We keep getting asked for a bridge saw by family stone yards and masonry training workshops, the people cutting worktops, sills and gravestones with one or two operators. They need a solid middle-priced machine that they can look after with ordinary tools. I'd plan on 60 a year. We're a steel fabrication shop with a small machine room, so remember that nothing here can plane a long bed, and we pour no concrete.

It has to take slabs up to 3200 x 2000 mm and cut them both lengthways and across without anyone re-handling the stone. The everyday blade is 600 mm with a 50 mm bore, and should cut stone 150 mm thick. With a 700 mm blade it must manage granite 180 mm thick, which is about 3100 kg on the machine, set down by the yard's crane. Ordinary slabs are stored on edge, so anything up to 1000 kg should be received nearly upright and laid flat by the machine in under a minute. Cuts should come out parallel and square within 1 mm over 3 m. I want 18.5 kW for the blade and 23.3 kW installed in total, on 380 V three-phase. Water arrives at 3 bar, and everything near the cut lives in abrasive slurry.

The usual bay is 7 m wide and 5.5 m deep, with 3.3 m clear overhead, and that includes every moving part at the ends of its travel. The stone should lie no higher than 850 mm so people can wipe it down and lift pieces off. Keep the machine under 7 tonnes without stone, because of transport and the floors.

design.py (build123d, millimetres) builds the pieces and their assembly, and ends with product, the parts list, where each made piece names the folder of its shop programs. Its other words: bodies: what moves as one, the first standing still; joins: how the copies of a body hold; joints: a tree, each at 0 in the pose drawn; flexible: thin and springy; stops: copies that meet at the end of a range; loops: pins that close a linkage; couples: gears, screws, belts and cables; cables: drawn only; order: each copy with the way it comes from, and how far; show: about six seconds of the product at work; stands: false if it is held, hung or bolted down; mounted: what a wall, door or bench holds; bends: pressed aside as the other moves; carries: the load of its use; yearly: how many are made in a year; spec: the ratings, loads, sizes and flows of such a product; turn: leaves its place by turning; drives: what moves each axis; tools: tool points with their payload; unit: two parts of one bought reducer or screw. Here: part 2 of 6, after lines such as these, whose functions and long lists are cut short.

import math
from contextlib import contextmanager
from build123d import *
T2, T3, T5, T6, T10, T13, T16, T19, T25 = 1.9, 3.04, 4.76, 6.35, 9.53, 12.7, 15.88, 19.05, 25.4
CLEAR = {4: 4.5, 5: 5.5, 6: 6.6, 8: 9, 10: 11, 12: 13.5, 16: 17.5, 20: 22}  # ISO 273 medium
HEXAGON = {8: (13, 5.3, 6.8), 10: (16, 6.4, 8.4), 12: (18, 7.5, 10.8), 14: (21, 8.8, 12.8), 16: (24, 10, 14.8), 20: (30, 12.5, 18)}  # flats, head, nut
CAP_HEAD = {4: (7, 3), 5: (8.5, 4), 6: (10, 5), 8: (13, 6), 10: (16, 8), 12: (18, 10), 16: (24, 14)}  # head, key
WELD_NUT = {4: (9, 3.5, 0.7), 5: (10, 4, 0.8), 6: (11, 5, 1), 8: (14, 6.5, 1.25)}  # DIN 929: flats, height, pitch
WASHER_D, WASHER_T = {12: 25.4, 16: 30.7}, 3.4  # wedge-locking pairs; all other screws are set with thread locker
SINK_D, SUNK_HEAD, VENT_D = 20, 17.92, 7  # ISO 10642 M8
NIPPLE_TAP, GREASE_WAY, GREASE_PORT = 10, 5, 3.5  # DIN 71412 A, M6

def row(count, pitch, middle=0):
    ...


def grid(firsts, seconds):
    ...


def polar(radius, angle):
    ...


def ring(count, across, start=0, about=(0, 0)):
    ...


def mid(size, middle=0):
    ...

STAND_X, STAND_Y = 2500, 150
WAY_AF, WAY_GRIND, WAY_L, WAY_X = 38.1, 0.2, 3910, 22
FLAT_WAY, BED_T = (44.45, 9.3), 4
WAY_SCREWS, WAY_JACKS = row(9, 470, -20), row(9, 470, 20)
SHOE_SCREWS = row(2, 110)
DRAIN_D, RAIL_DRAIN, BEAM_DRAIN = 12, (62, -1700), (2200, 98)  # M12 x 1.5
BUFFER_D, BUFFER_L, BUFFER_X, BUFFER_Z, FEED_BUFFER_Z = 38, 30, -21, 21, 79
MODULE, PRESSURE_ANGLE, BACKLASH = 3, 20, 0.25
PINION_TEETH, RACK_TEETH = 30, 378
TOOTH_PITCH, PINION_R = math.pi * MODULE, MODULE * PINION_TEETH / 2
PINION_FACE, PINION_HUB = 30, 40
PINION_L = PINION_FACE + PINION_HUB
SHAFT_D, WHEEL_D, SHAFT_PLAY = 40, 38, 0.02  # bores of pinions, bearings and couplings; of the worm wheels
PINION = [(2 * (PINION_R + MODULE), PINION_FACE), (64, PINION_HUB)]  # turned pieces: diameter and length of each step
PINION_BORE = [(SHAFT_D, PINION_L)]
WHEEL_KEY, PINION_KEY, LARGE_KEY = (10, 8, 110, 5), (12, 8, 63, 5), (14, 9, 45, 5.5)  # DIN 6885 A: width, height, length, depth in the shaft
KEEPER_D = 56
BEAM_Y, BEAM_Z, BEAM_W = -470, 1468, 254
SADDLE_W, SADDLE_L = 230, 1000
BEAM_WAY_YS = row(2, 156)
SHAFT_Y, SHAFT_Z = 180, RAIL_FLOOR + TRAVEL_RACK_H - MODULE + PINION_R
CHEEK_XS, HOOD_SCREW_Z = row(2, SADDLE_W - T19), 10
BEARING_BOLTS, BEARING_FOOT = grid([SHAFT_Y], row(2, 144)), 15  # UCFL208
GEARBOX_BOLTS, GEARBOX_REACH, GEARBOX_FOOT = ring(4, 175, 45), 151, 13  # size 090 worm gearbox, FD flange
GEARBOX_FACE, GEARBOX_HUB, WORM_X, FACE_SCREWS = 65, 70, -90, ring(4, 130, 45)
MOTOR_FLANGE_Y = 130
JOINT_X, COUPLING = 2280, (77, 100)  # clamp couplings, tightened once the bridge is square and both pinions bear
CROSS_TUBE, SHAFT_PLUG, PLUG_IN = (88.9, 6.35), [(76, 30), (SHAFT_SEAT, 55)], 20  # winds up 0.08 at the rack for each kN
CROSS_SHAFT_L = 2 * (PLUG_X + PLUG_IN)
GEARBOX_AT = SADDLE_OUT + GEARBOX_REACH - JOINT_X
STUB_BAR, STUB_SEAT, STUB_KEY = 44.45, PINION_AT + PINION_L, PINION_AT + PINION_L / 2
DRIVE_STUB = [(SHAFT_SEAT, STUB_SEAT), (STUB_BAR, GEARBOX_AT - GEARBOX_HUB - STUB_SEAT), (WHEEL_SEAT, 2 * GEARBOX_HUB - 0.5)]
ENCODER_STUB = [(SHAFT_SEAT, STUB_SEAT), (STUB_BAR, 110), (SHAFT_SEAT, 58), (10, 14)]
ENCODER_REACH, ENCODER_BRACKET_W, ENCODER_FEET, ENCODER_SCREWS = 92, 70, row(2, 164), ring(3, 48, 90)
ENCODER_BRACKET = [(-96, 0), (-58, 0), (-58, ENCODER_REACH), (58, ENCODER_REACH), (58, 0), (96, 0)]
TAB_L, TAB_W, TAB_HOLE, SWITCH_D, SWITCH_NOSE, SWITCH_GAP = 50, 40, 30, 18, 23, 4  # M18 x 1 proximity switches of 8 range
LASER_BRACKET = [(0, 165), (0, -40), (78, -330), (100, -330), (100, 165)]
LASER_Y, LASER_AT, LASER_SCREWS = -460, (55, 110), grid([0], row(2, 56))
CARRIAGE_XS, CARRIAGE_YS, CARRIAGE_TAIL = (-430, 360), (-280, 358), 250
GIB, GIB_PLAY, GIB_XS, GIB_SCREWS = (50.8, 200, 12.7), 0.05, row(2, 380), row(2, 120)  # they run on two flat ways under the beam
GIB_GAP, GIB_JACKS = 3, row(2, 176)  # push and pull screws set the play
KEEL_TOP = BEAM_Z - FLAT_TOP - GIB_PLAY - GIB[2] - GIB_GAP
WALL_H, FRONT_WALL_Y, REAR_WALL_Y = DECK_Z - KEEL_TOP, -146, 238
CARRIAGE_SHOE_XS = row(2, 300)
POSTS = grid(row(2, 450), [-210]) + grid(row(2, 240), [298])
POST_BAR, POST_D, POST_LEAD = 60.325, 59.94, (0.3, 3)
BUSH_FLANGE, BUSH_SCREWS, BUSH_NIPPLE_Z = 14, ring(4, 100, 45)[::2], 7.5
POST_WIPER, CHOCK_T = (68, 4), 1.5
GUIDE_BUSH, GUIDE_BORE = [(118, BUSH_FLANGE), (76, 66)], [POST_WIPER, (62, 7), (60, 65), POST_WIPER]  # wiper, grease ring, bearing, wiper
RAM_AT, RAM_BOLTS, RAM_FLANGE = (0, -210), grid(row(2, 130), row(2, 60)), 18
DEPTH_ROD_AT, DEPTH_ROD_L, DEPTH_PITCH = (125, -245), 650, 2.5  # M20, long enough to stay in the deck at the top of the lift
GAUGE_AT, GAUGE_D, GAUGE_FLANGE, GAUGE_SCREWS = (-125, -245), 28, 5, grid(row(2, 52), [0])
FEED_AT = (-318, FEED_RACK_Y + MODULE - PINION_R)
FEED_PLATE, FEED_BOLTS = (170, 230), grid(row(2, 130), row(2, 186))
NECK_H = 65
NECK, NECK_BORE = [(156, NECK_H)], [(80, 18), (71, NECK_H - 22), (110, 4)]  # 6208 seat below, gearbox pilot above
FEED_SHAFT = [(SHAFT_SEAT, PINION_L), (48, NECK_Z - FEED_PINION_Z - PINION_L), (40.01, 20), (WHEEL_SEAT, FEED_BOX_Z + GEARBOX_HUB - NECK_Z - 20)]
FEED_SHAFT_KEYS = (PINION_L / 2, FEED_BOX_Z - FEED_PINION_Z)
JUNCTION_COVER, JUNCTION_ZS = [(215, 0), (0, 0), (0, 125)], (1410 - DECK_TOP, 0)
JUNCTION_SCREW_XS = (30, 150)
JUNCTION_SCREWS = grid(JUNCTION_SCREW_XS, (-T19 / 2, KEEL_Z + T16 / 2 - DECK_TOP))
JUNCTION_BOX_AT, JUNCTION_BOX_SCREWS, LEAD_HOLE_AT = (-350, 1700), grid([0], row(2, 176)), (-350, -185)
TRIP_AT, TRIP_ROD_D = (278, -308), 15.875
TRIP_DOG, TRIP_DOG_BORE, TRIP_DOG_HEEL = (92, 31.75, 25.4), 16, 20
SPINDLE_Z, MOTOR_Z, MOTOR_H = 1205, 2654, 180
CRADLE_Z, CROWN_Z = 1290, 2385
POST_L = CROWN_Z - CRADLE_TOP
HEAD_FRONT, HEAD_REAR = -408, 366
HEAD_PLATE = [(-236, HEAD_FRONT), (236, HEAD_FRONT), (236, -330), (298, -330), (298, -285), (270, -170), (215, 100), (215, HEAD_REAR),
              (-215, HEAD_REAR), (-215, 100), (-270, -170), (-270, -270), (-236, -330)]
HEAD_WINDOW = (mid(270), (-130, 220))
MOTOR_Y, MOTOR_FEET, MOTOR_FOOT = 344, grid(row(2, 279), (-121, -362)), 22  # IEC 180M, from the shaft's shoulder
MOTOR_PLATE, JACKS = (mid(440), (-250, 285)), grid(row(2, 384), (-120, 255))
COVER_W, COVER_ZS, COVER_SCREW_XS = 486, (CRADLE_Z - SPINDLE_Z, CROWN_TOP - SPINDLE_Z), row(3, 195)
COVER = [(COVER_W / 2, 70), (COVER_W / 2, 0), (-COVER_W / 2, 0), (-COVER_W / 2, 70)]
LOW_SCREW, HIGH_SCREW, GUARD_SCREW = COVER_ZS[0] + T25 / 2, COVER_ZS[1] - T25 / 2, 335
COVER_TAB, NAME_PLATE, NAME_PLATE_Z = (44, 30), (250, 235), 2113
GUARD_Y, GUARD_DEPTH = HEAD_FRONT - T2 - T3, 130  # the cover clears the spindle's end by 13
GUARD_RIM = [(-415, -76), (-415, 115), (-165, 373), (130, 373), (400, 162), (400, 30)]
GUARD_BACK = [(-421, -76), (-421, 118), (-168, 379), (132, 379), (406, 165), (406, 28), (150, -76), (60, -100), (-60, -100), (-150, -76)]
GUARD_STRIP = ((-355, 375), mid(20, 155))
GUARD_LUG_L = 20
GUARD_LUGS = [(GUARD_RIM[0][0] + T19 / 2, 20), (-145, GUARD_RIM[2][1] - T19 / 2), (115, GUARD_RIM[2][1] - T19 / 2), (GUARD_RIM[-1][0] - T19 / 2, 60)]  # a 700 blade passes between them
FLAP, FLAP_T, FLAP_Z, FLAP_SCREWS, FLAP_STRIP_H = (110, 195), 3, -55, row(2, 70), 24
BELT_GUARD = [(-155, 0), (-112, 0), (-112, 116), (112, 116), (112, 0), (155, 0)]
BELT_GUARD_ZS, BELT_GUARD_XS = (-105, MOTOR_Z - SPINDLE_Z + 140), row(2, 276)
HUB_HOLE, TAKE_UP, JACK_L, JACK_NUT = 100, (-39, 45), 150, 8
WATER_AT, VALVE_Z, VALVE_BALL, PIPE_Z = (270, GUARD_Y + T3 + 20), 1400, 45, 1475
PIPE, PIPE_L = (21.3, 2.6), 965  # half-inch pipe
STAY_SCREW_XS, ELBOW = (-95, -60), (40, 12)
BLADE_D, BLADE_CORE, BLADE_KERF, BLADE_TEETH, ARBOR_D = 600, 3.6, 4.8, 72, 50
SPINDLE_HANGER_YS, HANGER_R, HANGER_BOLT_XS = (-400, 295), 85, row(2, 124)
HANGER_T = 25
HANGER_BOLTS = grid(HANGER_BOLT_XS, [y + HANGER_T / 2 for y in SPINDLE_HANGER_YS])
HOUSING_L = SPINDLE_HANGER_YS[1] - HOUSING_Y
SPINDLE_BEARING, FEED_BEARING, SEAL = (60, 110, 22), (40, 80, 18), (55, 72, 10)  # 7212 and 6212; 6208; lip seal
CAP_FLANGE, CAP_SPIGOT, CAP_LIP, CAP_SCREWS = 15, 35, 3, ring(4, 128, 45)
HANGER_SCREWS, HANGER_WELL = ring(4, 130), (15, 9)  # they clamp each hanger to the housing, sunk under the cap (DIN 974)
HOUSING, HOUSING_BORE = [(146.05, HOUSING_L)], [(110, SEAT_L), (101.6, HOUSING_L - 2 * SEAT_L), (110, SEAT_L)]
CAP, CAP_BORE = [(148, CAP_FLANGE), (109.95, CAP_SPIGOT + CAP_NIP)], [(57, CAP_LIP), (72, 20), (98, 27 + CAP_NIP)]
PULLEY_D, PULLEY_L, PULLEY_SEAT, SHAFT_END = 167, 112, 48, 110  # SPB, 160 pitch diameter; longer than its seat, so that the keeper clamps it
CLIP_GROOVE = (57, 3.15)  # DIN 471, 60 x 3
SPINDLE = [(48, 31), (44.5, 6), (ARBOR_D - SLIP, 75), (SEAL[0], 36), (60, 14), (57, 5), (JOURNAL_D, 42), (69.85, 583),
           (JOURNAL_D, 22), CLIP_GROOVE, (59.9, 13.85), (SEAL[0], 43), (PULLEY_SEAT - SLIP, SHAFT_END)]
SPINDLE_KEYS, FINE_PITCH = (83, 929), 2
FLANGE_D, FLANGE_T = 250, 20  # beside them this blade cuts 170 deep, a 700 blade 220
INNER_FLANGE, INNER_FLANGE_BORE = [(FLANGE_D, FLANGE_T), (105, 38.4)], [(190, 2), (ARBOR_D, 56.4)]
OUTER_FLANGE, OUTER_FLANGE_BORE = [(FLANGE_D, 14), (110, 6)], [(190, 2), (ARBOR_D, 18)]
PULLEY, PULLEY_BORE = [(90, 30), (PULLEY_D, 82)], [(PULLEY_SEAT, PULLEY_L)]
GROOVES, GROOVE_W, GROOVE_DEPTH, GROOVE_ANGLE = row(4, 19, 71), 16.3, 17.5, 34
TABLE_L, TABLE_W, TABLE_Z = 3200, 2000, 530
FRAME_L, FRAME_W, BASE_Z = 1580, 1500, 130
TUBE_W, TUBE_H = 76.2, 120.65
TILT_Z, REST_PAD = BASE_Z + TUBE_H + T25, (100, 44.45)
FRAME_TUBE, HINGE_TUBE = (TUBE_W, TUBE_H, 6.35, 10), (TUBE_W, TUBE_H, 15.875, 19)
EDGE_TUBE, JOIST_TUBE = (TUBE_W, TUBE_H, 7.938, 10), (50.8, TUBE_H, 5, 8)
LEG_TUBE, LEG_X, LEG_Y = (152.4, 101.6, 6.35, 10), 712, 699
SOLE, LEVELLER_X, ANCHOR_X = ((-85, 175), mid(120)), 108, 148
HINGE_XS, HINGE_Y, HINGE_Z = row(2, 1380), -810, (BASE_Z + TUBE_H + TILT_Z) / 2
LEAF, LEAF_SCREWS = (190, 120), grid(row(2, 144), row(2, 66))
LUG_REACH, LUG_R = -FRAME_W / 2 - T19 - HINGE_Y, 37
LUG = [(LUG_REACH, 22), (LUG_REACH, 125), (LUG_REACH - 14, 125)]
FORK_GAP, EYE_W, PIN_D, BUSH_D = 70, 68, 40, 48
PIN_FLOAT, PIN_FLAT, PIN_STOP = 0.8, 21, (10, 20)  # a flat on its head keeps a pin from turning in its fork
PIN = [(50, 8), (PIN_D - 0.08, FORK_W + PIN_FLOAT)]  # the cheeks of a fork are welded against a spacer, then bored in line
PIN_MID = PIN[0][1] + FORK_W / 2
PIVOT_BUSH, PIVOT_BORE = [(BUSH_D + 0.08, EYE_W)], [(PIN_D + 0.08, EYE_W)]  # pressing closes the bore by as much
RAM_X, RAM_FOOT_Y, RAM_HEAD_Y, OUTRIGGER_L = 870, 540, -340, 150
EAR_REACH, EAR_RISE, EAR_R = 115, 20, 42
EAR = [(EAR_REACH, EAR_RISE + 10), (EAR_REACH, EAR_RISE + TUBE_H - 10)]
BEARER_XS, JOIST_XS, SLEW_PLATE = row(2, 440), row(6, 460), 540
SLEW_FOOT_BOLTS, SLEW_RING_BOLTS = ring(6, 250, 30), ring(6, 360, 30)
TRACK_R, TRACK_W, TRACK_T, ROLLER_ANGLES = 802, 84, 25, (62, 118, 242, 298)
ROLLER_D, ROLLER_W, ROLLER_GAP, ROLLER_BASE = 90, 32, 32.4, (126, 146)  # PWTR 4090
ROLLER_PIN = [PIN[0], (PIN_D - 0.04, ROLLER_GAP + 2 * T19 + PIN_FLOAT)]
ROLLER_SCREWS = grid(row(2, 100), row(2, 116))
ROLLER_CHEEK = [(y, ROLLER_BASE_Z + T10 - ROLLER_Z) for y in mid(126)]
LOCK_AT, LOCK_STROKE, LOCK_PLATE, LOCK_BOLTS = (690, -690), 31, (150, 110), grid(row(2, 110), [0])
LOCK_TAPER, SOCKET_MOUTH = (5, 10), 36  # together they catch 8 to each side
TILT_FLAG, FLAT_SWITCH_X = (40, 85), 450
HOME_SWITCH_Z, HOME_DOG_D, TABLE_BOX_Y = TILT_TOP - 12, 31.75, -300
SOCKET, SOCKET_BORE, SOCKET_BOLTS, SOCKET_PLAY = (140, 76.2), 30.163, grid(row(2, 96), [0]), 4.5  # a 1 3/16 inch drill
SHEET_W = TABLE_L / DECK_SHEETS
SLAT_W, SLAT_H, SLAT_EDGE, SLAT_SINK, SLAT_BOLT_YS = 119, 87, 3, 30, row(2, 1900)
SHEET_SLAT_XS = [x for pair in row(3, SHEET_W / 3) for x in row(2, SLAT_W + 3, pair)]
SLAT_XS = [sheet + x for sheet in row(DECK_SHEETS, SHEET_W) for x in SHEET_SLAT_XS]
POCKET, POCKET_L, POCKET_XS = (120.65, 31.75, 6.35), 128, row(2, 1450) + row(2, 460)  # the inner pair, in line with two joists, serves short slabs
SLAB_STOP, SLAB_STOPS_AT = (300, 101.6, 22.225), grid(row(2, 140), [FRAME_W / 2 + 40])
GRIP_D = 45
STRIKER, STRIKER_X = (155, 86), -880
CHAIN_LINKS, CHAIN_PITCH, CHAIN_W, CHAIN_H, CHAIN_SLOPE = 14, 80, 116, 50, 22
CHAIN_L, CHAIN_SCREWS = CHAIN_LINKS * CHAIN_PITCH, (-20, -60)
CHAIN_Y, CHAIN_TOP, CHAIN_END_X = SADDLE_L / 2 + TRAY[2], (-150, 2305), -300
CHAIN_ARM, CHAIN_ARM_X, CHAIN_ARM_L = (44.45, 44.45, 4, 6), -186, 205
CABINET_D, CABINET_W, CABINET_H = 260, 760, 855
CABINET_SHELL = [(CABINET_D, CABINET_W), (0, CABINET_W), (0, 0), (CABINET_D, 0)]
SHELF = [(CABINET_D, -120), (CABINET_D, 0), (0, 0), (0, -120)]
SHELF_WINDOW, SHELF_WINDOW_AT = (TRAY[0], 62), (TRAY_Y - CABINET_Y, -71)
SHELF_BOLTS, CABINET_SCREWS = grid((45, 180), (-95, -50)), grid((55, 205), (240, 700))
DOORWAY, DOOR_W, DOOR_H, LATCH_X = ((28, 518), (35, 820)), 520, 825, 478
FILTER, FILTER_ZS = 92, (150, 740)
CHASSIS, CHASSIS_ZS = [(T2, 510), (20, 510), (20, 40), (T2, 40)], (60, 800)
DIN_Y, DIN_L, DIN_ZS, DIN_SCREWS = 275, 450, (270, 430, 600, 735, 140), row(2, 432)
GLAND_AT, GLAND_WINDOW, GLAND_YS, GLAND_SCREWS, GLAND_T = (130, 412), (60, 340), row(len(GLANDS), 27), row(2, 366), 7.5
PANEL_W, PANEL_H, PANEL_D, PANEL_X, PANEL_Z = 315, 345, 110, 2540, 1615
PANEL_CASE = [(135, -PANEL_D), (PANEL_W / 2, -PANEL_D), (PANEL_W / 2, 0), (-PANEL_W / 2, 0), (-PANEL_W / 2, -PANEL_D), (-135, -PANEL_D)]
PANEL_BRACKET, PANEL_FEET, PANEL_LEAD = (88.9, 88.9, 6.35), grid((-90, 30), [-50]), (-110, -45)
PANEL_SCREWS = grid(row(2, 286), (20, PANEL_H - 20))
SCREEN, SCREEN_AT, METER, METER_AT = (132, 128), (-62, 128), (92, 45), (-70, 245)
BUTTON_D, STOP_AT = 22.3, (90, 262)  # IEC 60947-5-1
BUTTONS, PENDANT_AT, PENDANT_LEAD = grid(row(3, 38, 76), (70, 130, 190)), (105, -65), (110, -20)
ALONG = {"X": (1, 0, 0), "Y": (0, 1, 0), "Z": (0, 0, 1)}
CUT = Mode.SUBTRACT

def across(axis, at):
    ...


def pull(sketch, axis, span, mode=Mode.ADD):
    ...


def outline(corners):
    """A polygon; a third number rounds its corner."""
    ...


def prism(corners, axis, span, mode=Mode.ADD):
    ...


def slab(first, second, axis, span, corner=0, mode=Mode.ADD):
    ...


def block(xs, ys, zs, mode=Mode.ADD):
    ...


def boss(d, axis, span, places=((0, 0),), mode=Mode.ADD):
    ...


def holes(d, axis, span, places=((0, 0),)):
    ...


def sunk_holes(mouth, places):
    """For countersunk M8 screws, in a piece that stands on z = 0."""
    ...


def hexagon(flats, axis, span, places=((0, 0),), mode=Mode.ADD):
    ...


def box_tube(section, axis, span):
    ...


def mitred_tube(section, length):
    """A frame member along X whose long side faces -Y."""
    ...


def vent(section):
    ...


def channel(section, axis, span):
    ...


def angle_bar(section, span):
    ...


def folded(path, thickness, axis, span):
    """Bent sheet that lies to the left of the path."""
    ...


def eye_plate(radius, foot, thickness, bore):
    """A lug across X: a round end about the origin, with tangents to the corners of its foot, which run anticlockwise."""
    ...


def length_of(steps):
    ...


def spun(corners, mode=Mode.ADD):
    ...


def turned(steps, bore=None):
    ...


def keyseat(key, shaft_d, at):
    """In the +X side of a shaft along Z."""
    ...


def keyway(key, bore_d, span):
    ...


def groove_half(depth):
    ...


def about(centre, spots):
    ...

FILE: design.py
def make_pinion():
    base = PINION_R * math.cos(math.radians(PRESSURE_ANGLE))
    root, tip = PINION_R - 1.25 * MODULE, PINION_R + MODULE

    def involute(radius):
        return math.tan(math.acos(base / radius)) - math.acos(base / radius)

    radii = [base + (tip - base) * (k / 5) ** 1.5 for k in range(6)]
    flank = [(r, math.degrees((TOOTH_PITCH / 2 - BACKLASH) / 2 / PINION_R + involute(PINION_R) - involute(r))) for r in radii]
    step, foot = 360 / PINION_TEETH, flank[0][1]
    with BuildPart() as p:
        turned(PINION, PINION_BORE)
        with BuildSketch() as gap:
            with BuildLine():
                Spline([polar(r, a) for r, a in flank])
                Polyline(polar(*flank[-1]), polar(tip + 2, step / 2), polar(tip, step - flank[-1][1]))
                Spline([polar(r, step - a) for r, a in flank[::-1]])
                Polyline(polar(base, step - foot), polar(root, step - foot), polar(root, foot), polar(base, foot))
            make_face()
            with PolarLocations(0, PINION_TEETH):
                add(gap.face())
        extrude(amount=PINION_FACE, dir=ALONG["Z"], mode=CUT)
        keyway(PINION_KEY, SHAFT_D, (0, PINION_L))
        holes(8, "Y", (0, PINION_R), [(0, PINION_L - PINION_HUB / 2)])
    return p.part


def make_cross_shaft():
    outside, wall = CROSS_TUBE
    with BuildPart() as p:
        boss(outside, "Z", mid(CROSS_SHAFT_L))
        holes(outside - 2 * wall, "Z", mid(CROSS_SHAFT_L))
        holes(VENT_D, "Y", (0, outside / 2))
    return p.part


def make_shaft_plug():
    with BuildPart() as p:
        turned(SHAFT_PLUG)
    return p.part


def make_drive_stub():
    with BuildPart() as p:
        turned(DRIVE_STUB)
        keyseat(PINION_KEY, SHAFT_D, STUB_KEY)
        keyseat(WHEEL_KEY, WHEEL_D, GEARBOX_AT)
        holes(12, "Z", (length_of(DRIVE_STUB) - 28, length_of(DRIVE_STUB)))
    return p.part


def make_encoder_stub():
    with BuildPart() as p:
        turned(ENCODER_STUB)
        keyseat(PINION_KEY, SHAFT_D, STUB_KEY)
    return p.part


def make_keeper():
    with BuildPart() as p:
        boss(KEEPER_D, "Z", (0, T6))
        holes(CLEAR[12], "Z", (0, T6))
    return p.part


def make_encoder_bracket():
    crown = (ENCODER_REACH, ENCODER_REACH + T3)
    with BuildPart() as p:
        folded(ENCODER_BRACKET, T3, "X", mid(ENCODER_BRACKET_W))
        holes(CLEAR[8], "Z", (0, T3), grid([0], ENCODER_FEET))
        holes(36.3, "Z", crown)  # 58 mm clamping flange
        holes(CLEAR[4], "Z", crown, ENCODER_SCREWS)
    return p.part


def make_switch_tab():
    with BuildPart() as p:
        prism([(-TAB_HOLE, -TAB_W / 2), (TAB_L - TAB_HOLE, -TAB_W / 2, 12), (TAB_L - TAB_HOLE, TAB_W / 2, 12), (-TAB_HOLE, TAB_W / 2)], "Z", (0, T5))
        holes(SWITCH_D, "Z", (0, T5))
    return p.part


def make_laser_bracket():
    with BuildPart() as p:
        prism(LASER_BRACKET, "Y", (0, T6))
        holes(6, "Y", (0, T6), [(LASER_AT[0] + x, LASER_AT[1] + z) for x, z in LASER_SCREWS])
    return p.part


# Carriage and feed drive
def carriage_plate(thickness, hand):
    (left, right), (front, rear), span = CARRIAGE_XS, CARRIAGE_YS, (0, thickness)
    prism([(left, front, 6), (right, front, 6), (right, BEAM_W / 2, 40), (CARRIAGE_TAIL, rear, 40), (-CARRIAGE_TAIL, rear, 40), (left, BEAM_W / 2, 40)], "Z", span)
    holes(GUIDE_BUSH[1][0] + 2 * CHOCK_T, "Z", span, POSTS)
    holes(8, "Z", span, [(x + a, y + hand * b) for x, y in POSTS for a, b in BUSH_SCREWS])
    holes(8, "Y", (front, front + 18), [(left + x, thickness / 2) for x in JUNCTION_SCREW_XS])


def make_carriage_deck():
    with BuildPart() as p:
        carriage_plate(T19, -1)
        holes(CLEAR[12], "Z", (0, T19), grid([x + a for x in CARRIAGE_SHOE_XS for a in SHOE_SCREWS], BEAM_WAY_YS))
        holes(78, "Z", (0, T19), [RAM_AT])
        holes(152, "Z", (0, T19), [FEED_AT])
        holes(40, "Z", (0, T19), [LEAD_HOLE_AT])
        holes(CLEAR[20], "Z", (0, T19), [DEPTH_ROD_AT])
        holes(GAUGE_D + 1, "Z", (0, T19), [GAUGE_AT])
        holes(6, "Z", (0, T19), about(GAUGE_AT, GAUGE_SCREWS))
        for (x, y), bolts in ((RAM_AT, RAM_BOLTS), (FEED_AT, FEED_BOLTS)):
            holes(12, "Z", (0, T19), [(x + a, y + b) for a, b in bolts])
    return p.part


def make_keeper_plate():
    with BuildPart() as p:
        carriage_plate(T16, 1)
        slab(mid(260), (-90, 190), "Z", (0, T16), 30, CUT)
        holes(CLEAR[8], "Z", (0, T16), grid(GIB_XS, GIB_SCREWS))
        holes(8, "Z", (0, T16), grid(GIB_XS, GIB_JACKS))
    return p.part


def make_front_wall():
    with BuildPart() as p:
        block(CARRIAGE_XS, (0, T10), (0, WALL_H))
        holes(6, "Y", (0, T10), [(JUNCTION_BOX_AT[0], JUNCTION_BOX_AT[1] + z - KEEL_TOP) for _, z in JUNCTION_BOX_SCREWS])
    return p.part


def make_rear_wall():
    with BuildPart() as p:
        block(mid(2 * CARRIAGE_TAIL), (0, T10), (0, WALL_H))
    return p.part


def make_side_wall():
    with BuildPart() as p:
        block((0, T10), (CARRIAGE_YS[0] - FRONT_WALL_Y, 0), (0, WALL_H))
    return p.part


def make_gib():
    with BuildPart() as p:
        block(mid(GIB[0]), mid(GIB[1]), (0, GIB[2]))
        holes(8, "Z", (0, GIB[2]), grid([0], GIB_SCREWS))
    return p.part


def make_guide_bush():
    rim = GUIDE_BUSH[0][0] / 2
    with BuildPart() as p:
        turned(GUIDE_BUSH, GUIDE_BORE)
        holes(CLEAR[8], "Z", (0, BUSH_FLANGE), BUSH_SCREWS)
        holes(GREASE_WAY, "X", (0, rim), [(0, BUSH_NIPPLE_Z)])
        holes(6, "X", (rim - NIPPLE_TAP, rim), [(0, BUSH_NIPPLE_Z)])
    return p.part


def make_junction_cover():
    with BuildPart() as p:
        folded(JUNCTION_COVER, T2, "Z", JUNCTION_ZS)
        holes(CLEAR[8], "Y", (-T2, 0), JUNCTION_SCREWS)
    return p.part


def make_feed_plate():
    with BuildPart() as p:
        with BuildSketch():
            RectangleRounded(*FEED_PLATE, 15)
            with Locations(*FEED_BOLTS):
                SlotOverall(CLEAR[12] + 4, CLEAR[12], rotation=90, mode=CUT)  # sets the backlash
        extrude(amount=T13)
        holes(NECK_BORE[1][0], "Z", (0, T13))
        holes(CLEAR[10], "Z", (0, T13), FACE_SCREWS)
    return p.part


def make_feed_neck():
    with BuildPart() as p:
        turned(NECK, NECK_BORE)
        holes(CLEAR[10], "Z", (0, NECK_H), FACE_SCREWS)
    return p.part


def make_feed_shaft():
    top = length_of(FEED_SHAFT)
    with BuildPart() as p:
        turned(FEED_SHAFT)
        keyseat(PINION_KEY, SHAFT_D, FEED_SHAFT_KEYS[0])
        keyseat(WHEEL_KEY, WHEEL_D, FEED_SHAFT_KEYS[1])
        for span in ((0, 28), (top - 28, top)):
            holes(12, "Z", span)
    return p.part


# Head
def post_side():
    return [(POST_D / 2 - POST_LEAD[0], 0), (POST_D / 2, POST_LEAD[1]), (POST_D / 2, POST_L - POST_LEAD[1]), (POST_D / 2 - POST_LEAD[0], POST_L)]


def make_post():
    with BuildPart() as p:
        spun([(0, 0), *post_side(), (0, POST_L)])
        for span in ((0, 32), (POST_L - 32, POST_L)):
            holes(20, "Z", span)
    return p.part


def head_plate():
    prism([(*corner, 8) for corner in HEAD_PLATE], "Z", (0, T25))
    slab(*HEAD_WINDOW, "Z", (0, T25), 40, CUT)
    holes(CLEAR[20], "Z", (0, T25), POSTS)
    holes(CLEAR[8], "Z", (0, T25), [TRIP_AT])
    holes(8, "Y", (HEAD_FRONT, HEAD_FRONT + 19), grid(COVER_SCREW_XS, [T25 / 2]))
    holes(8, "Y", (HEAD_REAR - 19, HEAD_REAR), grid(BELT_GUARD_XS, [T25 / 2]))


def make_crown_plate():
    with BuildPart() as p:
        head_plate()
        holes(CLEAR[20], "Z", (0, T25), [RAM_AT])
        holes(16, "Z", (0, T25), JACKS)
        holes(20, "Z", (0, T25), [DEPTH_ROD_AT])
        holes(CLEAR[5], "Z", (0, T25), [GAUGE_AT])
        holes(8, "Z", (0, T25), [(WATER_AT[0] + x, WATER_AT[1]) for x in STAY_SCREW_XS])
    return p.part


def make_cradle_plate():
    with BuildPart() as p:
        head_plate()
        holes(CLEAR[12], "Z", (0, T25), HANGER_BOLTS)
    return p.part


def make_motor_plate():
    with BuildPart() as p:
        slab(*MOTOR_PLATE, "Z", (0, T16), 12)
        holes(CLEAR[16], "Z", (0, T16), JACKS)
        holes(12, "Z", (0, T16), [(x, MOTOR_Y + y) for x, y in MOTOR_FEET])
    return p.part


def make_spindle_hanger():
    top = CRADLE_Z - SPINDLE_Z
    with BuildPart() as p:
        boss(2 * HANGER_R, "Y", (0, HANGER_T))
        block(mid(2 * HANGER_R), (0, HANGER_T), (0, top))
        holes(SPINDLE_BEARING[1] + 1.5, "Y", (0, HANGER_T))  # passes the bearings wherever the hanger sits on its screws
        holes(CLEAR[8], "Y", (0, HANGER_T), CAP_SCREWS + HANGER_SCREWS)
        holes(HANGER_WELL[0], "Y", (0, HANGER_WELL[1]), HANGER_SCREWS)
        holes(12, "Z", (top - 22, top), grid(HANGER_BOLT_XS, [HANGER_T / 2]))
    return p.part


def make_spindle_housing():
    with BuildPart() as p:
        turned(HOUSING, HOUSING_BORE)
        for span in ((0, 19), (HOUSING_L - 19, HOUSING_L)):
            holes(8, "Z", span, CAP_SCREWS + HANGER_SCREWS)
    return p.part


def make_bearing_cap():
    with BuildPart() as p:
        turned(CAP, CAP_BORE)
        holes(CLEAR[8], "Z", (0, CAP_FLANGE), CAP_SCREWS)
    return p.part


def make_spindle():
    with BuildPart() as p:
        turned(SPINDLE)  # M48 x 2 left for the blade nut, M60 x 2 for the lock nut
        for d, at in zip((ARBOR_D, PULLEY_SEAT), SPINDLE_KEYS):
            keyseat(LARGE_KEY, d, at)
        holes(12, "Z", (length_of(SPINDLE) - 28, length_of(SPINDLE)))
    return p.part


def make_inner_flange():
    with BuildPart() as p:
        turned(INNER_FLANGE, INNER_FLANGE_BORE)  # the hub slings slurry off the seals
        keyway(LARGE_KEY, ARBOR_D, (0, length_of(INNER_FLANGE)))
        for y in mid(FLANGE_D):
            holes(10.5, "Y", mid(50, y), [(0, FLANGE_T / 2)])  # a bar in one holds the spindle while the blade is changed
    return p.part


def make_outer_flange():
    with BuildPart() as p:
        turned(OUTER_FLANGE, OUTER_FLANGE_BORE)
    return p.part


def make_pulley():
    rim, floor = PULLEY_D / 2, PULLEY_D / 2 - GROOVE_DEPTH
    with BuildPart() as p:
        turned(PULLEY, PULLEY_BORE)
        for z in GROOVES:
            spun([(rim, z - groove_half(0)), (rim, z + groove_half(0)), (floor, z + groove_half(GROOVE_DEPTH)), (floor, z - groove_half(GROOVE_DEPTH))], CUT)
        keyway(LARGE_KEY, PULLEY_SEAT, (0, PULLEY_L))
    return p.part


def make_motor_keeper():
    with BuildPart() as p:
        boss(KEEPER_D + 8, "Z", (0, T6))
        holes(CLEAR[16], "Z", (0, T6))
    return p.part


def make_head_cover():
    with BuildPart() as p:
        folded(COVER, T2, "Z", COVER_ZS)
        holes(CLEAR[8], "Y", (-T2, 0), grid(COVER_SCREW_XS, (LOW_SCREW, HIGH_SCREW)) + [(0, GUARD_SCREW)])
    return p.part


def make_cover_tab():
    with BuildPart() as p:
        slab(mid(COVER_TAB[0]), mid(COVER_TAB[1]), "Y", (0, T3), 6)
        holes(CLEAR[8], "Y", (0, T3))
    return p.part


def make_name_plate():
    with BuildPart() as p:
        slab(mid(NAME_PLATE[0]), mid(NAME_PLATE[1]), "Y", (-T2, 0), 8)
    return p.part


def make_guard_back():
    with BuildPart() as p:
        prism([(*corner, 6) for corner in GUARD_BACK], "Y", (0, T3))
        holes(CAP[0][0] + 4, "Y", (0, T3))
        holes(CLEAR[8], "Y", (0, T3), grid(COVER_SCREW_XS, [LOW_SCREW]) + [(0, GUARD_SCREW)])
        holes(CLEAR[16], "Y", (0, T3), [(WATER_AT[0], VALVE_Z - SPINDLE_Z)])
    return p.part


def make_guard_rim():
    with BuildPart() as p:
        folded(GUARD_RIM, T3, "Y", mid(GUARD_DEPTH))
        holes(CLEAR[6], "X", (GUARD_RIM[0][0] - T3, GUARD_RIM[0][0]), grid(FLAP_SCREWS, [FLAP_Z]))
    return p.part


def make_guard_lug():
    with BuildPart() as p:
        block(mid(T19), (0, GUARD_LUG_L), mid(T19))
        holes(8, "Y", (0, GUARD_LUG_L))
    return p.part


def make_guard_cover():
    # Comes off to change the blade
    with BuildPart() as p:
        prism([(*corner, 6) for corner in GUARD_BACK], "Y", (-T3, 0))
        holes(CLEAR[8], "Y", (-T3, 0), GUARD_LUGS)
    return p.part


def make_guard_strip():
    with BuildPart() as p:
        slab(*GUARD_STRIP, "Y", (-T3, 0), 3)
    return p.part


def make_splash_flap():
    with BuildPart() as p:
        slab(mid(FLAP[0]), (FLAP_STRIP_H / 2 - FLAP[1], FLAP_STRIP_H / 2), "X", (-FLAP_T, 0), 5)
        holes(CLEAR[6], "X", (-FLAP_T, 0), grid(FLAP_SCREWS, [0]))
    return p.part


def make_flap_strip():
    with BuildPart() as p:
        slab(mid(FLAP[0]), mid(FLAP_STRIP_H), "X", (-T3, 0), 5)
        holes(CLEAR[6], "X", (-T3, 0), grid(FLAP_SCREWS, [0]))
    return p.part


def make_belt_guard():
    with BuildPart() as p:
        folded(BELT_GUARD, T2, "Z", BELT_GUARD_ZS)
        holes(CLEAR[8], "Y", (0, T2), grid(BELT_GUARD_XS, (LOW_SCREW, HIGH_SCREW)))
    return p.part


def make_belt_guard_back():
    with BuildPart() as p:
        slab(mid(2 * BELT_GUARD[-1][0]), BELT_GUARD_ZS, "Y", (0, T2), 3)
        holes(HUB_HOLE, "Y", (0, T2))
        slab(mid(HUB_HOLE), [z + more for z, more in zip(mid(HUB_HOLE, MOTOR_Z - SPINDLE_Z), TAKE_UP)], "Y", (0, T2), 45, CUT)
        holes(CLEAR[8], "Y", (0, T2), grid(BELT_GUARD_XS, (LOW_SCREW, HIGH_SCREW)))
    return p.part


def make_belt_guard_end():
    half, depth = BELT_GUARD[3]
    with BuildPart() as p:
        slab(mid(2 * (half + T2)), (0, depth + T2), "Z", (0, T2), 4)
    return p.part


def make_trip_rod():
    with BuildPart() as p:
        boss(TRIP_ROD_D, "Z", (0, POST_L))
        for span in ((0, 15), (POST_L - 15, POST_L)):
            holes(8, "Z", span)
    return p.part


def make_trip_dog():
    length, width, height = TRIP_DOG
    with BuildPart() as p:
        block((-TRIP_DOG_HEEL, length - TRIP_DOG_HEEL), mid(width), mid(height))
        holes(TRIP_DOG_BORE, "Z", mid(height))
        holes(8, "X", (-TRIP_DOG_HEEL, 0))
    return p.part


def make_water_pipe():
    with BuildPart() as p:
        boss(PIPE[0], "Z", (0, PIPE_L))
        holes(PIPE[0] - 2 * PIPE[1], "Z", (0, PIPE_L))
    return p.part


def make_pipe_stay():
    with BuildPart() as p:
        slab((STAY_SCREW_XS[0] - 15, 18), mid(36), "Z", (0, T3), 8)
        holes(PIPE[0] + 0.4, "Z", (0, T3))
        holes(CLEAR[8], "Z", (0, T3), grid(STAY_SCREW_XS, [0]))
    return p.part


def make_chain_arm():
    with BuildPart() as p:
        box_tube(CHAIN_ARM, "Y", (-CHAIN_ARM_L, 0))
    return p.part


def make_chain_lug():
    with BuildPart() as p:
        slab(mid(76, CHAIN_ARM_X - CHAIN_TOP[0]), (-42, CROWN_Z + 8 - CHAIN_TOP[1]), "Y", (-T6, 0), 6)
        holes(CLEAR[8], "Y", (-T6, 0), [polar(x, CHAIN_SLOPE) for x in CHAIN_SCREWS])
    return p.part


# Table
def make_hinge_rail():
    with BuildPart() as p:
        mitred_tube(HINGE_TUBE, FRAME_L)
        holes(16, "Y", (-TUBE_W / 2, 0), [(x + a, z) for x in HINGE_XS for a, z in LEAF_SCREWS])
    return p.part


def make_rear_rail():
    with BuildPart() as p:
        mitred_tube(FRAME_TUBE, FRAME_L)
        vent(FRAME_TUBE)
    return p.part


def make_side_rail():
    with BuildPart() as p:
        mitred_tube(FRAME_TUBE, FRAME_W)
    return p.part


def make_bearer():
    with BuildPart() as p:
        box_tube(FRAME_TUBE, "Y", mid(FRAME_W - 2 * TUBE_W))
        vent(FRAME_TUBE)
        holes(6, "X", (0, TUBE_W / 2), [(TABLE_BOX_Y + y, 0) for _, y in JUNCTION_BOX_SCREWS])
    return p.part


def make_leg():
    with BuildPart() as p:
        box_tube(LEG_TUBE, "Z", (0, BASE_Z - T13))
    return p.part


def make_sole_plate():
    with BuildPart() as p:
        slab(*SOLE, "Z", (0, T13), 10)
        holes(16, "Z", (0, T13), [(LEVELLER_X, 0)])
        holes(CLEAR[16], "Z", (0, T13), [(ANCHOR_X, 0)])
    return p.part


def make_rest_pad():
    with BuildPart() as p:
        block(mid(REST_PAD[0]), mid(REST_PAD[1]), (0, T25))
    return p.part


def make_outrigger():
    with BuildPart() as p:
        box_tube(FRAME_TUBE, "X", mid(OUTRIGGER_L))
    return p.part


def make_outrigger_cap():
    with BuildPart() as p:
        slab(mid(TUBE_W), mid(TUBE_H), "X", mid(T6), FRAME_TUBE[3])  # keeps the tube square under the ram's twist
        holes(VENT_D, "X", mid(T6), [(0, 12 - TUBE_H / 2)])
    return p.part


def make_ram_ear():
    with BuildPart() as p:
        eye_plate(EAR_R, EAR, T19, PIN_D)
    return p.part


def make_hinge_leaf():
    with BuildPart() as p:
        slab(mid(LEAF[0]), mid(LEAF[1]), "Y", (-T19, 0), 8)
        holes(CLEAR[16], "Y", (-T19, 0), LEAF_SCREWS)
    return p.part


def make_hinge_cheek():
    with BuildPart() as p:
        eye_plate(LUG_R, LUG, T19, PIN_D)
    return p.part


def make_hinge_lug():
    with BuildPart() as p:
        eye_plate(LUG_R, LUG, T25, BUSH_D)
    return p.part


def make_pivot_bush():
    with BuildPart() as p:
        turned(PIVOT_BUSH, PIVOT_BORE)
    return p.part


def make_pivot_pin():
    with BuildPart() as p:
        turned(PIN)
        block((PIN_FLAT, PIN[0][0]), mid(PIN[0][0]), (0, PIN[0][1]), CUT)
        holes(12, "Z", (length_of(PIN) - 28, length_of(PIN)))
        holes(GREASE_WAY, "Z", (0, PIN_MID + GREASE_WAY))
        holes(GREASE_PORT, "Y", mid(PIN_D), [(0, PIN_MID)])
        holes(6, "Z", (0, NIPPLE_TAP))
    return p.part


def make_pin_stop():
    with BuildPart() as p:
        block(mid(T6), (PIN_FLAT + 0.3, PIN_FLAT + 0.3 + PIN_STOP[0]), mid(PIN_STOP[1]))
    return p.part


def make_roller_pin():
    with BuildPart() as p:
        turned(ROLLER_PIN)
        holes(12, "Z", (length_of(ROLLER_PIN) - 28, length_of(ROLLER_PIN)))
    return p.part


def slew_plate(bolts):
    with BuildPart() as p:
        slab(mid(SLEW_PLATE), mid(SLEW_PLATE), "Z", (0, T16), 20)
        holes(150, "Z", (0, T16))
        holes(CLEAR[16], "Z", (0, T16), bolts)
    return p.part


def make_slew_base():
    return slew_plate(SLEW_FOOT_BOLTS)


def make_table_hub():
    return slew_plate(SLEW_RING_BOLTS)


def roller_plate(thickness, hole):
    slab(mid(ROLLER_BASE[0]), mid(ROLLER_BASE[1]), "Z", (0, thickness), 8)
    holes(hole, "Z", (0, thickness), ROLLER_SCREWS)


def make_roller_seat():
    with BuildPart() as p:
        roller_plate(T13, 8)
    return p.part


def make_roller_shim():
    with BuildPart() as p:
        roller_plate(T2, CLEAR[8])
    return p.part


def make_roller_base():
    with BuildPart() as p:
        roller_plate(T10, CLEAR[8])
        slab(mid(ROLLER_GAP), mid(64), "Z", (0, T10), 3, CUT)
    return p.part


def make_roller_cheek():
    with BuildPart() as p:
        eye_plate(LUG_R, ROLLER_CHEEK, T19, PIN_D)
    return p.part


def make_tilt_flag():
    with BuildPart() as p:
        slab(mid(TILT_FLAG[0]), (TAB_W / 2 - TILT_FLAG[1], TAB_W / 2), "Z", (-T10, 0), 4)
    return p.part

def make_home_dog():
    with BuildPart() as p:
        boss(HOME_DOG_D, "Z", (HOME_SWITCH_Z + SWITCH_NOSE + SWITCH_GAP - TABLE_Z, 0))
    return p.part


def make_lock_plate():
    with BuildPart() as p:
        slab(mid(LOCK_PLATE[0]), mid(LOCK_PLATE[1]), "Z", (0, T19), 8)
        holes(12, "Z", (0, T19), LOCK_BOLTS)
    return p.part


def make_index_socket():
    with BuildPart() as p:
        block(mid(SOCKET[0]), mid(SOCKET[1]), (-T25, 0))
        holes(SOCKET_BORE, "Z", (-T25, 0))
        spun([(0, -T25), (SOCKET_MOUTH / 2, -T25), (0, SOCKET_MOUTH / 2 - T25)], CUT)
        holes(12, "Z", (-T25, 0), SOCKET_BOLTS)
    return p.part


def make_socket_seat():
    with BuildPart() as p:
        slab(mid(SOCKET[0]), mid(SOCKET[1]), "Z", (0, T16), 4)
        holes(12 + SOCKET_PLAY, "Z", (0, T16), SOCKET_BOLTS)  # each socket is tightened while it is held against the pressed side of the lock pin, with the table square
    return p.part


def make_table_edge():
    with BuildPart() as p:
        mitred_tube(EDGE_TUBE, TABLE_L)
        holes(8, "Z", (0, TUBE_H / 2), grid(SLAT_XS, [SLAT_BOLT_YS[0] + (TABLE_W - TUBE_W) / 2]))
    return p.part


def make_table_end():
    with BuildPart() as p:
        mitred_tube(FRAME_TUBE, TABLE_W)
    return p.part


def make_joist():
    with BuildPart() as p:
        box_tube(JOIST_TUBE, "Y", mid(TABLE_W - 2 * TUBE_W))
        holes(VENT_D, "X", (0, JOIST_TUBE[0] / 2))
    return p.part


def make_track_quarter():
    # The ring is ground flat once it is welded under the table
    with BuildPart() as p:
        with BuildSketch():
            Circle(TRACK_R + TRACK_W / 2)
            Circle(TRACK_R - TRACK_W / 2, mode=CUT)
            Polygon((0, 0), polar(2 * TRACK_R, 45), polar(2 * TRACK_R, 135), align=None, mode=Mode.INTERSECT)
        extrude(amount=TRACK_T)
    return p.part


def make_stop_pocket():
    # Takes a slab stop while the table is tilted for loading
    with BuildPart() as p:
        channel(POCKET, "Z", (-POCKET_L, 0))
        holes(CLEAR[12], "Y", (0, POCKET[2]), [(0, -POCKET_L / 2)])
    return p.part


def make_pocket_floor():
    # Carries the slab stop with its hole in line, and leaves a gap for water
    with BuildPart() as p:
        block(mid(POCKET[0]), (0, POCKET[1] - 8), (-POCKET_L - T6, -POCKET_L))
    return p.part


def make_slab_stop():
    with BuildPart() as p:
        block((-POCKET_L / 2, SLAB_STOP[0] - POCKET_L / 2), mid(SLAB_STOP[1]), (0, SLAB_STOP[2]))
        holes(12, "Z", (0, SLAB_STOP[2]))
        holes(GRIP_D, "Z", (0, SLAB_STOP[2]), [(SLAB_STOP[0] - POCKET_L / 2 - GRIP_D, 0)])
    return p.part


def make_stop_holder():
    # Keeps both slab stops behind the base while the saw cuts
    with BuildPart() as p:
        slab(mid(220), mid(140, FRAME_W / 2), "Z", (-T6, 0), 10)
        holes(CLEAR[12], "Z", (-T6, 0), SLAB_STOPS_AT)
    return p.part


def make_striker_plate():
    with BuildPart() as p:
        slab(mid(STRIKER[0]), mid(STRIKER[1]), "Y", (-T10, 0), 4)
        holes(CLEAR[12], "Y", (-T10, 0), [(-STRIKER[0] / 4, 0)])
    return p.part


def make_deck_sheet():
    with BuildPart() as p:
        slab(mid(SHEET_W - 2), mid(TABLE_W), "Z", (0, T3), 3)
        holes(CLEAR[8], "Z", (0, T3), grid(SHEET_SLAT_XS, SLAT_BOLT_YS))
    return p.part


def make_slat():
    with BuildPart() as p:
        slab(mid(SLAT_W), (0, SLAT_H), "Y", mid(TABLE_W), SLAT_EDGE)
        sunk_holes(SLAT_H - SLAT_SINK, grid([0], SLAT_BOLT_YS))  # the heads lie well under the set depth of cut
    return p.part


# Cabinet and panel
def gland_window(span, longer=0):
    slab(mid(GLAND_WINDOW[0], GLAND_AT[0]), mid(GLAND_WINDOW[1] + longer, GLAND_AT[1]), "Z", span, 10, CUT)


def make_cabinet_shelf():
    with BuildPart() as p:
        folded(SHELF, T10, "Y", (0, CABINET_W))
        holes(CLEAR[12], "X", (0, T10), SHELF_BOLTS)
        holes(8, "Z", (-T10, 0), CABINET_SCREWS)
        slab(*map(mid, SHELF_WINDOW, SHELF_WINDOW_AT), "X", (0, T10), 10, CUT)
        gland_window((-T10, 0), 50)
    return p.part


def make_cabinet_floor():
    with BuildPart() as p:
        slab((0, CABINET_D + T2), (0, CABINET_W), "Z", (0, T3), 2)
        holes(CLEAR[8], "Z", (0, T3), CABINET_SCREWS)
        holes(CLEAR[5], "Z", (0, T3), [(GLAND_AT[0], GLAND_AT[1] + y) for y in GLAND_SCREWS])
        gland_window((0, T3))
    return p.part


def make_cabinet_shell():
    with BuildPart() as p:
        folded(CABINET_SHELL, T2, "Z", (0, CABINET_H))
        for z in FILTER_ZS:
            slab(mid(FILTER, CABINET_D / 2), mid(FILTER, z), "Y", (CABINET_W - T2, CABINET_W), 1, CUT)
    return p.part


def make_cabinet_roof():
    with BuildPart() as p:
        slab((0, CABINET_D + T2), (0, CABINET_W), "Z", (0, T2), 2)
    return p.part


def make_door_frame():
    with BuildPart() as p:
        block((0, T2), (0, CABINET_W), (0, CABINET_H))
        slab(*DOORWAY, "X", (0, T2), 10, CUT)
    return p.part


def make_door():
    with BuildPart() as p:
        slab((0, DOOR_W), mid(DOOR_H), "Y", (-T3, 0), 6)
        holes(BUTTON_D, "Y", (-T3, 0), [(LATCH_X, 0)])
    return p.part


def make_chassis():
    with BuildPart() as p:
        folded(CHASSIS, T3, "Z", CHASSIS_ZS)
        holes(CLEAR[5], "X", (CHASSIS[1][0], CHASSIS[1][0] + T3), [(DIN_Y + y, z) for y, z in grid(DIN_SCREWS, DIN_ZS)])
    return p.part


def make_panel_bracket():
    wall = PANEL_BRACKET[2]
    with BuildPart() as p:
        angle_bar(PANEL_BRACKET, mid(SADDLE_W))
        holes(CLEAR[8], "Y", (0, wall), grid(CHEEK_XS, [PANEL_Z - T5 - SHAFT_Z - HOOD_SCREW_Z]))
        holes(CLEAR[8], "Z", (0, wall), [(PANEL_X - STAND_X + x, -y) for x, y in PANEL_FEET])
    return p.part


def make_panel_case():
    with BuildPart() as p:
        folded(PANEL_CASE, T2, "Z", (0, PANEL_H))
        holes(CLEAR[4], "Y", (-PANEL_D, T2 - PANEL_D), PANEL_SCREWS)
    return p.part


def make_panel_floor():
    with BuildPart() as p:
        slab(mid(PANEL_W), (-PANEL_D, 0), "Z", (-T5, 0), 4)
        holes(CLEAR[8], "Z", (-T5, 0), PANEL_FEET)
        holes(BUTTON_D, "Z", (-T5, 0), [PENDANT_LEAD])
    return p.part


def make_panel_roof():
    with BuildPart() as p:
        slab(mid(PANEL_W), (-PANEL_D, 0), "Z", (0, T2), 4)
        holes(BUTTON_D, "Z", (0, T2), [PANEL_LEAD])
    return p.part


def make_panel_face():
    with BuildPart() as p:
        slab(mid(PANEL_W), (0, PANEL_H), "Y", (-T2, 0), 4)
        for (width, height), (x, z) in ((SCREEN, SCREEN_AT), (METER, METER_AT)):
            slab(mid(width, x), mid(height, z), "Y", (-T2, 0), 1, CUT)
        holes(BUTTON_D, "Y", (-T2, 0), [*BUTTONS, STOP_AT])
        holes(CLEAR[4], "Y", (-T2, 0), PANEL_SCREWS)
    return p.part


def make_bolt(d, length):
    flats, head, _ = HEXAGON[d]
    with BuildPart() as p:
        hexagon(flats, "Z", (0, head))
        boss(d, "Z", (-length, 0))
    return p.part


def make_screw(d, length):
    head, key = CAP_HEAD[d]
    with BuildPart() as p:
        boss(head, "Z", (0, d))
        boss(d, "Z", (-length, 0))
        hexagon(key, "Z", (0.45 * d, d), mode=CUT)
    return p.part


def make_sunk_screw(length):
    with BuildPart() as p:
        spun([(0, 0), (SUNK_HEAD / 2, 0), (4, 4 - SUNK_HEAD / 2), (4, -length), (0, -length)])
        hexagon(5, "Z", (-3, 0), mode=CUT)
    return p.part


def make_nut(d, height=None):
    flats, height = HEXAGON[d][0], height or HEXAGON[d][2]
    with BuildPart() as p:
        hexagon(flats, "Z", (0, height))
        holes(d, "Z", (0, height))
    return p.part


def make_set_screw(length):
    with BuildPart() as p:
        boss(8, "Z", (-length, 0))
        hexagon(4, "Z", (-4, 0), mode=CUT)
    return p.part


def make_weld_nut(d):
    with BuildPart() as p:
        hexagon(WELD_NUT[d][0], "Z", (0, WELD_NUT[d][1]))
        holes(d, "Z", (0, WELD_NUT[d][1]))
    return p.part


def make_lock_washer(d):
    with BuildPart() as p:
        boss(WASHER_D[d], "Z", (0, WASHER_T))
        holes(d + 1, "Z", (0, WASHER_T))
    return p.part


def make_earth_stud():
    with BuildPart() as p:
        boss(6, "Z", (0, 16))
        boss(12, "Z", (0, 4))
        hexagon(10, "Z", (4, 9))
    return p.part


def make_rod(d, span):
    with BuildPart() as p:
        boss(d, "Z", span)
    return p.part


def make_key(key):
    width, height, length, depth = key
    with BuildPart() as p:
        with BuildSketch(across("X", -depth)):
            SlotOverall(length, width, rotation=90)
        extrude(amount=height)
    return p.part


def make_buffer():
    with BuildPart() as p:
        boss(BUFFER_D, "Z", (0, BUFFER_L))
        boss(8, "Z", (-10, 0))
    return p.part


def make_grease_nipple():
    with BuildPart() as p:
        boss(6, "Z", (-5.5, 0))
        hexagon(7, "Z", (0, 3))
        spun([(0, 3), (2.2, 3), (2.2, 6), (3.25, 7.5), (2.2, 10), (0, 10)])
    return p.part


def make_drain_plug():
    with BuildPart() as p:
        boss(DRAIN_D, "Z", (-9, 0))
        boss(17, "Z", (0, 3))
        hexagon(13, "Z", (3, 9))
    return p.part


def make_way_bed():
    # Carries the way over its whole length
    with BuildPart() as p:
        block(mid(FLAT_WAY[0]), mid(WAY_L), (0, BED_T))
        holes(8.4, "Z", (0, BED_T), grid([0], WAY_SCREWS + WAY_JACKS))
    return p.part


def make_bush_chock():
    # Sets while all eight bushes sit on a jig of four posts, so that they lie in line whatever the weld has pulled
    (flange, _), (barrel, _) = GUIDE_BUSH
    with BuildPart() as p:
        boss(flange, "Z", (0, CHOCK_T))
        boss(barrel + 2 * CHOCK_T, "Z", (0, T16))
        holes(barrel, "Z", (0, T16))
        holes(8.4, "Z", (0, CHOCK_T), BUSH_SCREWS)
    return p.part


def make_post_wiper():
    lip, case, width = POST_D / 2 - 0.4, POST_WIPER[0] / 2 + 0.1, POST_WIPER[1]  # free sizes
    with BuildPart() as p:
        spun([(lip, 0), (case, 0), (case, width), (lip + 1.5, width), (lip, 1)])
    return p.part


def make_circlip():
    with BuildPart() as p:
        boss(68, "Z", (0, 3), [(0, -1.5)])
        boss(9, "Z", (0, 3), grid(row(2, 13), [32.5]))
        holes(CLIP_GROOVE[0], "Z", (0, 3))
        holes(2.5, "Z", (0, 3), grid(row(2, 13), [33]))
        block(mid(3), (0, 40), (0, 3), CUT)
    return p.part


def make_roller():
    with BuildPart() as p:
        boss(ROLLER_D, "Z", mid(ROLLER_W - 2))
        chamfer(p.edges().filter_by(GeomType.CIRCLE), 1)
        holes(56.06, "Z", mid(ROLLER_W))
        for z in mid(ROLLER_W):
            holes(66.5, "Z", mid(8.1, z))
    return p.part


def make_roller_hub():
    with BuildPart() as p:
        turned([(66, 4), (56, ROLLER_W - 8), (66, 4)], [(PIN_D, ROLLER_W)])
    return p.part


def make_clamp_coupling():
    (outside, length), screws = COUPLING, grid([28], row(4, 24))
    with BuildPart() as p:
        boss(outside, "Z", mid(length))
        holes(SHAFT_D, "Z", mid(length))
        chamfer(p.edges().filter_by(GeomType.CIRCLE), 1)
        block((0, outside), mid(2), mid(length), CUT)
        holes(14, "Y", (10, outside), screws)
        boss(8, "Y", mid(2), screws)
        boss(13, "Y", (10, 18), screws)
        hexagon(6, "Y", (14, 18), screws, CUT)
    return p.part


def race(bearing, gap):
    bore, outside, width = bearing
    low, high = bore / 2 + 0.3 * (outside - bore) / 2 + gap, bore / 2 + 0.7 * (outside - bore) / 2 + gap
    return [(low, 0), (low, width / 4 - gap), (high, width / 4 - gap), (high, 0.75 * width + gap), (low, 0.75 * width + gap), (low, width)]


def make_inner_ring(bearing):
    with BuildPart() as p:
        spun([(bearing[0] / 2, bearing[2]), (bearing[0] / 2, 0), *race(bearing, 0)])
    return p.part


def make_outer_ring(bearing):
    with BuildPart() as p:
        spun([(bearing[1] / 2, bearing[2]), (bearing[1] / 2, 0), *race(bearing, 0.04)])
    return p.part


def make_lip_seal():
    bore, outside, width = SEAL[0] - 0.8, SEAL[1] + 0.25, SEAL[2]  # free sizes of lip and rubber case
    with BuildPart() as p:
        spun([(bore / 2, 0), (outside / 2, 0), (outside / 2, width), (outside / 2 - 2, width), (outside / 2 - 2, 2), (bore / 2 + 2, 2), (bore / 2 + 2, 6), (bore / 2, 6)])
    return p.part


def make_lock_nut():
    with BuildPart() as p:
        spun([(30, 0), (36.5, 0), (40, 2), (40, 13), (30, 13)])
        with PolarLocations(40, 4):
            Box(6, 7, 30, mode=CUT)
    return p.part


def make_blade_nut():
    with BuildPart() as p:
        hexagon(75, "Z", (0, 24))
        spun([(24, 0), (37, 0), (44, 4), (44, 20), (37, 24), (24, 24)], Mode.INTERSECT)
    return p.part


def make_blade():
    with BuildPart() as p:
        boss(BLADE_D, "Z", mid(BLADE_KERF, BLADE_CORE / 2))
        holes(BLADE_D - 24, "Z", mid(BLADE_KERF, BLADE_CORE / 2))
        boss(BLADE_D - 24, "Z", (0, BLADE_CORE))
        with BuildSketch():
            Circle(ARBOR_D / 2)
            with PolarLocations(BLADE_D / 2, BLADE_TEETH):
                SlotOverall(48, 8)
        extrude(amount=BLADE_KERF, both=True, mode=CUT)
    return p.part


def make_belt():
    rim, rib, span = PULLEY_D / 2, 13, MOTOR_Z - SPINDLE_Z
    section = [(rim + 4, GROOVES[-1] + groove_half(-1)), (rim + 4, GROOVES[0] - groove_half(-1))]
    for z in GROOVES:
        section += [(rim + 1, z - groove_half(-1)), (rim - rib, z - groove_half(rib)), (rim - rib, z + groove_half(rib)), (rim + 1, z + groove_half(-1))]
    face = Plane.XZ * outline(section)
    with BuildPart() as p:
        for place in (Location(), Location((0, -span, 0), 180)):
            revolve(place * face, Axis(place.position, ALONG["Z"]), 180)
            extrude(place * face, amount=span, dir=-place.y_axis.direction)
    return p.part


def make_flange_bearing():
    with BuildPart() as p:
        prism([(0, -58, 50), (108, 0, 18), (0, 58, 50), (-108, 0, 18)], "Z", (0, BEARING_FOOT))
        boss(94, "Z", (0, 36))
        holes(53.1, "Z", (0, 36))
        holes(68.1, "Z", (12.9, 29.1))
        holes(16, "Z", (0, BEARING_FOOT), [(z, 0) for _, z in BEARING_BOLTS])
    return p.part


def make_bearing_insert():
    with BuildPart() as p:
        boss(53, "Z", (2, 48))
        boss(68, "Z", (13, 29))
        holes(SHAFT_D, "Z", (2, 48))
    return p.part


def gearbox_case():
    """Size 090 worm gearbox: output along Z, worm along Y, motor toward +Y."""
    worm = [(WORM_X, 0)]
    slab((-70, 103), mid(140), "Z", mid(100), 10)
    boss(176, "Z", mid(92))
    boss(156, "Z", mid(2 * GEARBOX_FACE))
    slab(mid(90, WORM_X), mid(104), "Y", mid(206), 12)
    boss(110, "Y", (103, 118), worm)
    boss(200, "Y", (118, MOTOR_FLANGE_Y), worm)  # IEC 90 B5
    holes(62, "Y", (-103, -97), worm)
    for z in row(3, 28):
        block((92, 103), mid(110), mid(18, z), CUT)
    holes(138, "Z", mid(40.2))
    holes(60.1, "Z", mid(2 * GEARBOX_HUB))
    holes(42.1, "Y", (-90.1, MOTOR_FLANGE_Y), worm)


def make_feed_gearbox():
    with BuildPart() as p:
        boss(NECK_BORE[2][0] - 0.05, "Z", (-GEARBOX_FACE - 3, 0))
        gearbox_case()
        holes(10, "Z", (-GEARBOX_FACE, 18 - GEARBOX_FACE), FACE_SCREWS)
    return p.part


def make_travel_gearbox():
    foot = (GEARBOX_REACH - GEARBOX_FOOT, GEARBOX_REACH)
    with BuildPart() as p:
        gearbox_case()
        boss(120, "Z", (GEARBOX_FACE, GEARBOX_REACH))
        boss(210, "Z", foot)
        holes(152, "Z", (GEARBOX_REACH - 6, GEARBOX_REACH))
        holes(80, "Z", (GEARBOX_FACE, GEARBOX_REACH))
        holes(14, "Z", foot, GEARBOX_BOLTS)
    return p.part


def make_worm_wheel():
    with BuildPart() as p:
        boss(136, "Z", mid(40))
        boss(60, "Z", mid(2 * GEARBOX_HUB))
        holes(WHEEL_D, "Z", mid(2 * GEARBOX_HUB))
        keyway(WHEEL_KEY, WHEEL_D, mid(2 * GEARBOX_HUB))
    return p.part


def finned(d, fin, count, span):
    with BuildSketch() as shape:
        Circle(d / 2)
        with PolarLocations(d / 2, count, 180 / count):
            Rectangle(2 * fin, fin / 4)
    pull(shape.sketch, "Y", span)


def fan_cowl(d, start, end):
    """With a rounded nose at end, and a grille of rings and spokes in it."""
    revolve(outline([(0, start), (d / 2, start), (d / 2, end, d / 9), (0, end)]), Axis.Y)
    with BuildSketch() as grille:
        for share in (0.37, 0.27, 0.17):
            Circle(share * d)
            Circle((share - 0.085) * d, mode=CUT)
        with PolarLocations(0, 6, 0, 180):
            Rectangle(d, d / 45, mode=CUT)
    pull(grille.sketch, "Y", mid(d / 12, end), CUT)


def make_axis_motor(length):
    with BuildPart() as p:
        boss(200, "Y", (0, 12))
        hexagon(16, "Y", (12, 19), ring(4, 165, 45))
        boss(136, "Y", (12, 40))
        finned(152, 12, 20, (40, 190))
        fan_cowl(178, 190, length)
        slab((70, 135), (60, 160), "Z", mid(96), 8)
        holes(24.1, "Y", (0, 200))
        holes(84.6, "Y", (49.9, 180.1))
    return p.part


def make_axis_rotor():
    with BuildPart() as p:
        boss(42, "Y", (-220, -1))
        boss(24, "Y", (-1, 198))
        boss(84, "Y", (50, 180))
    return p.part
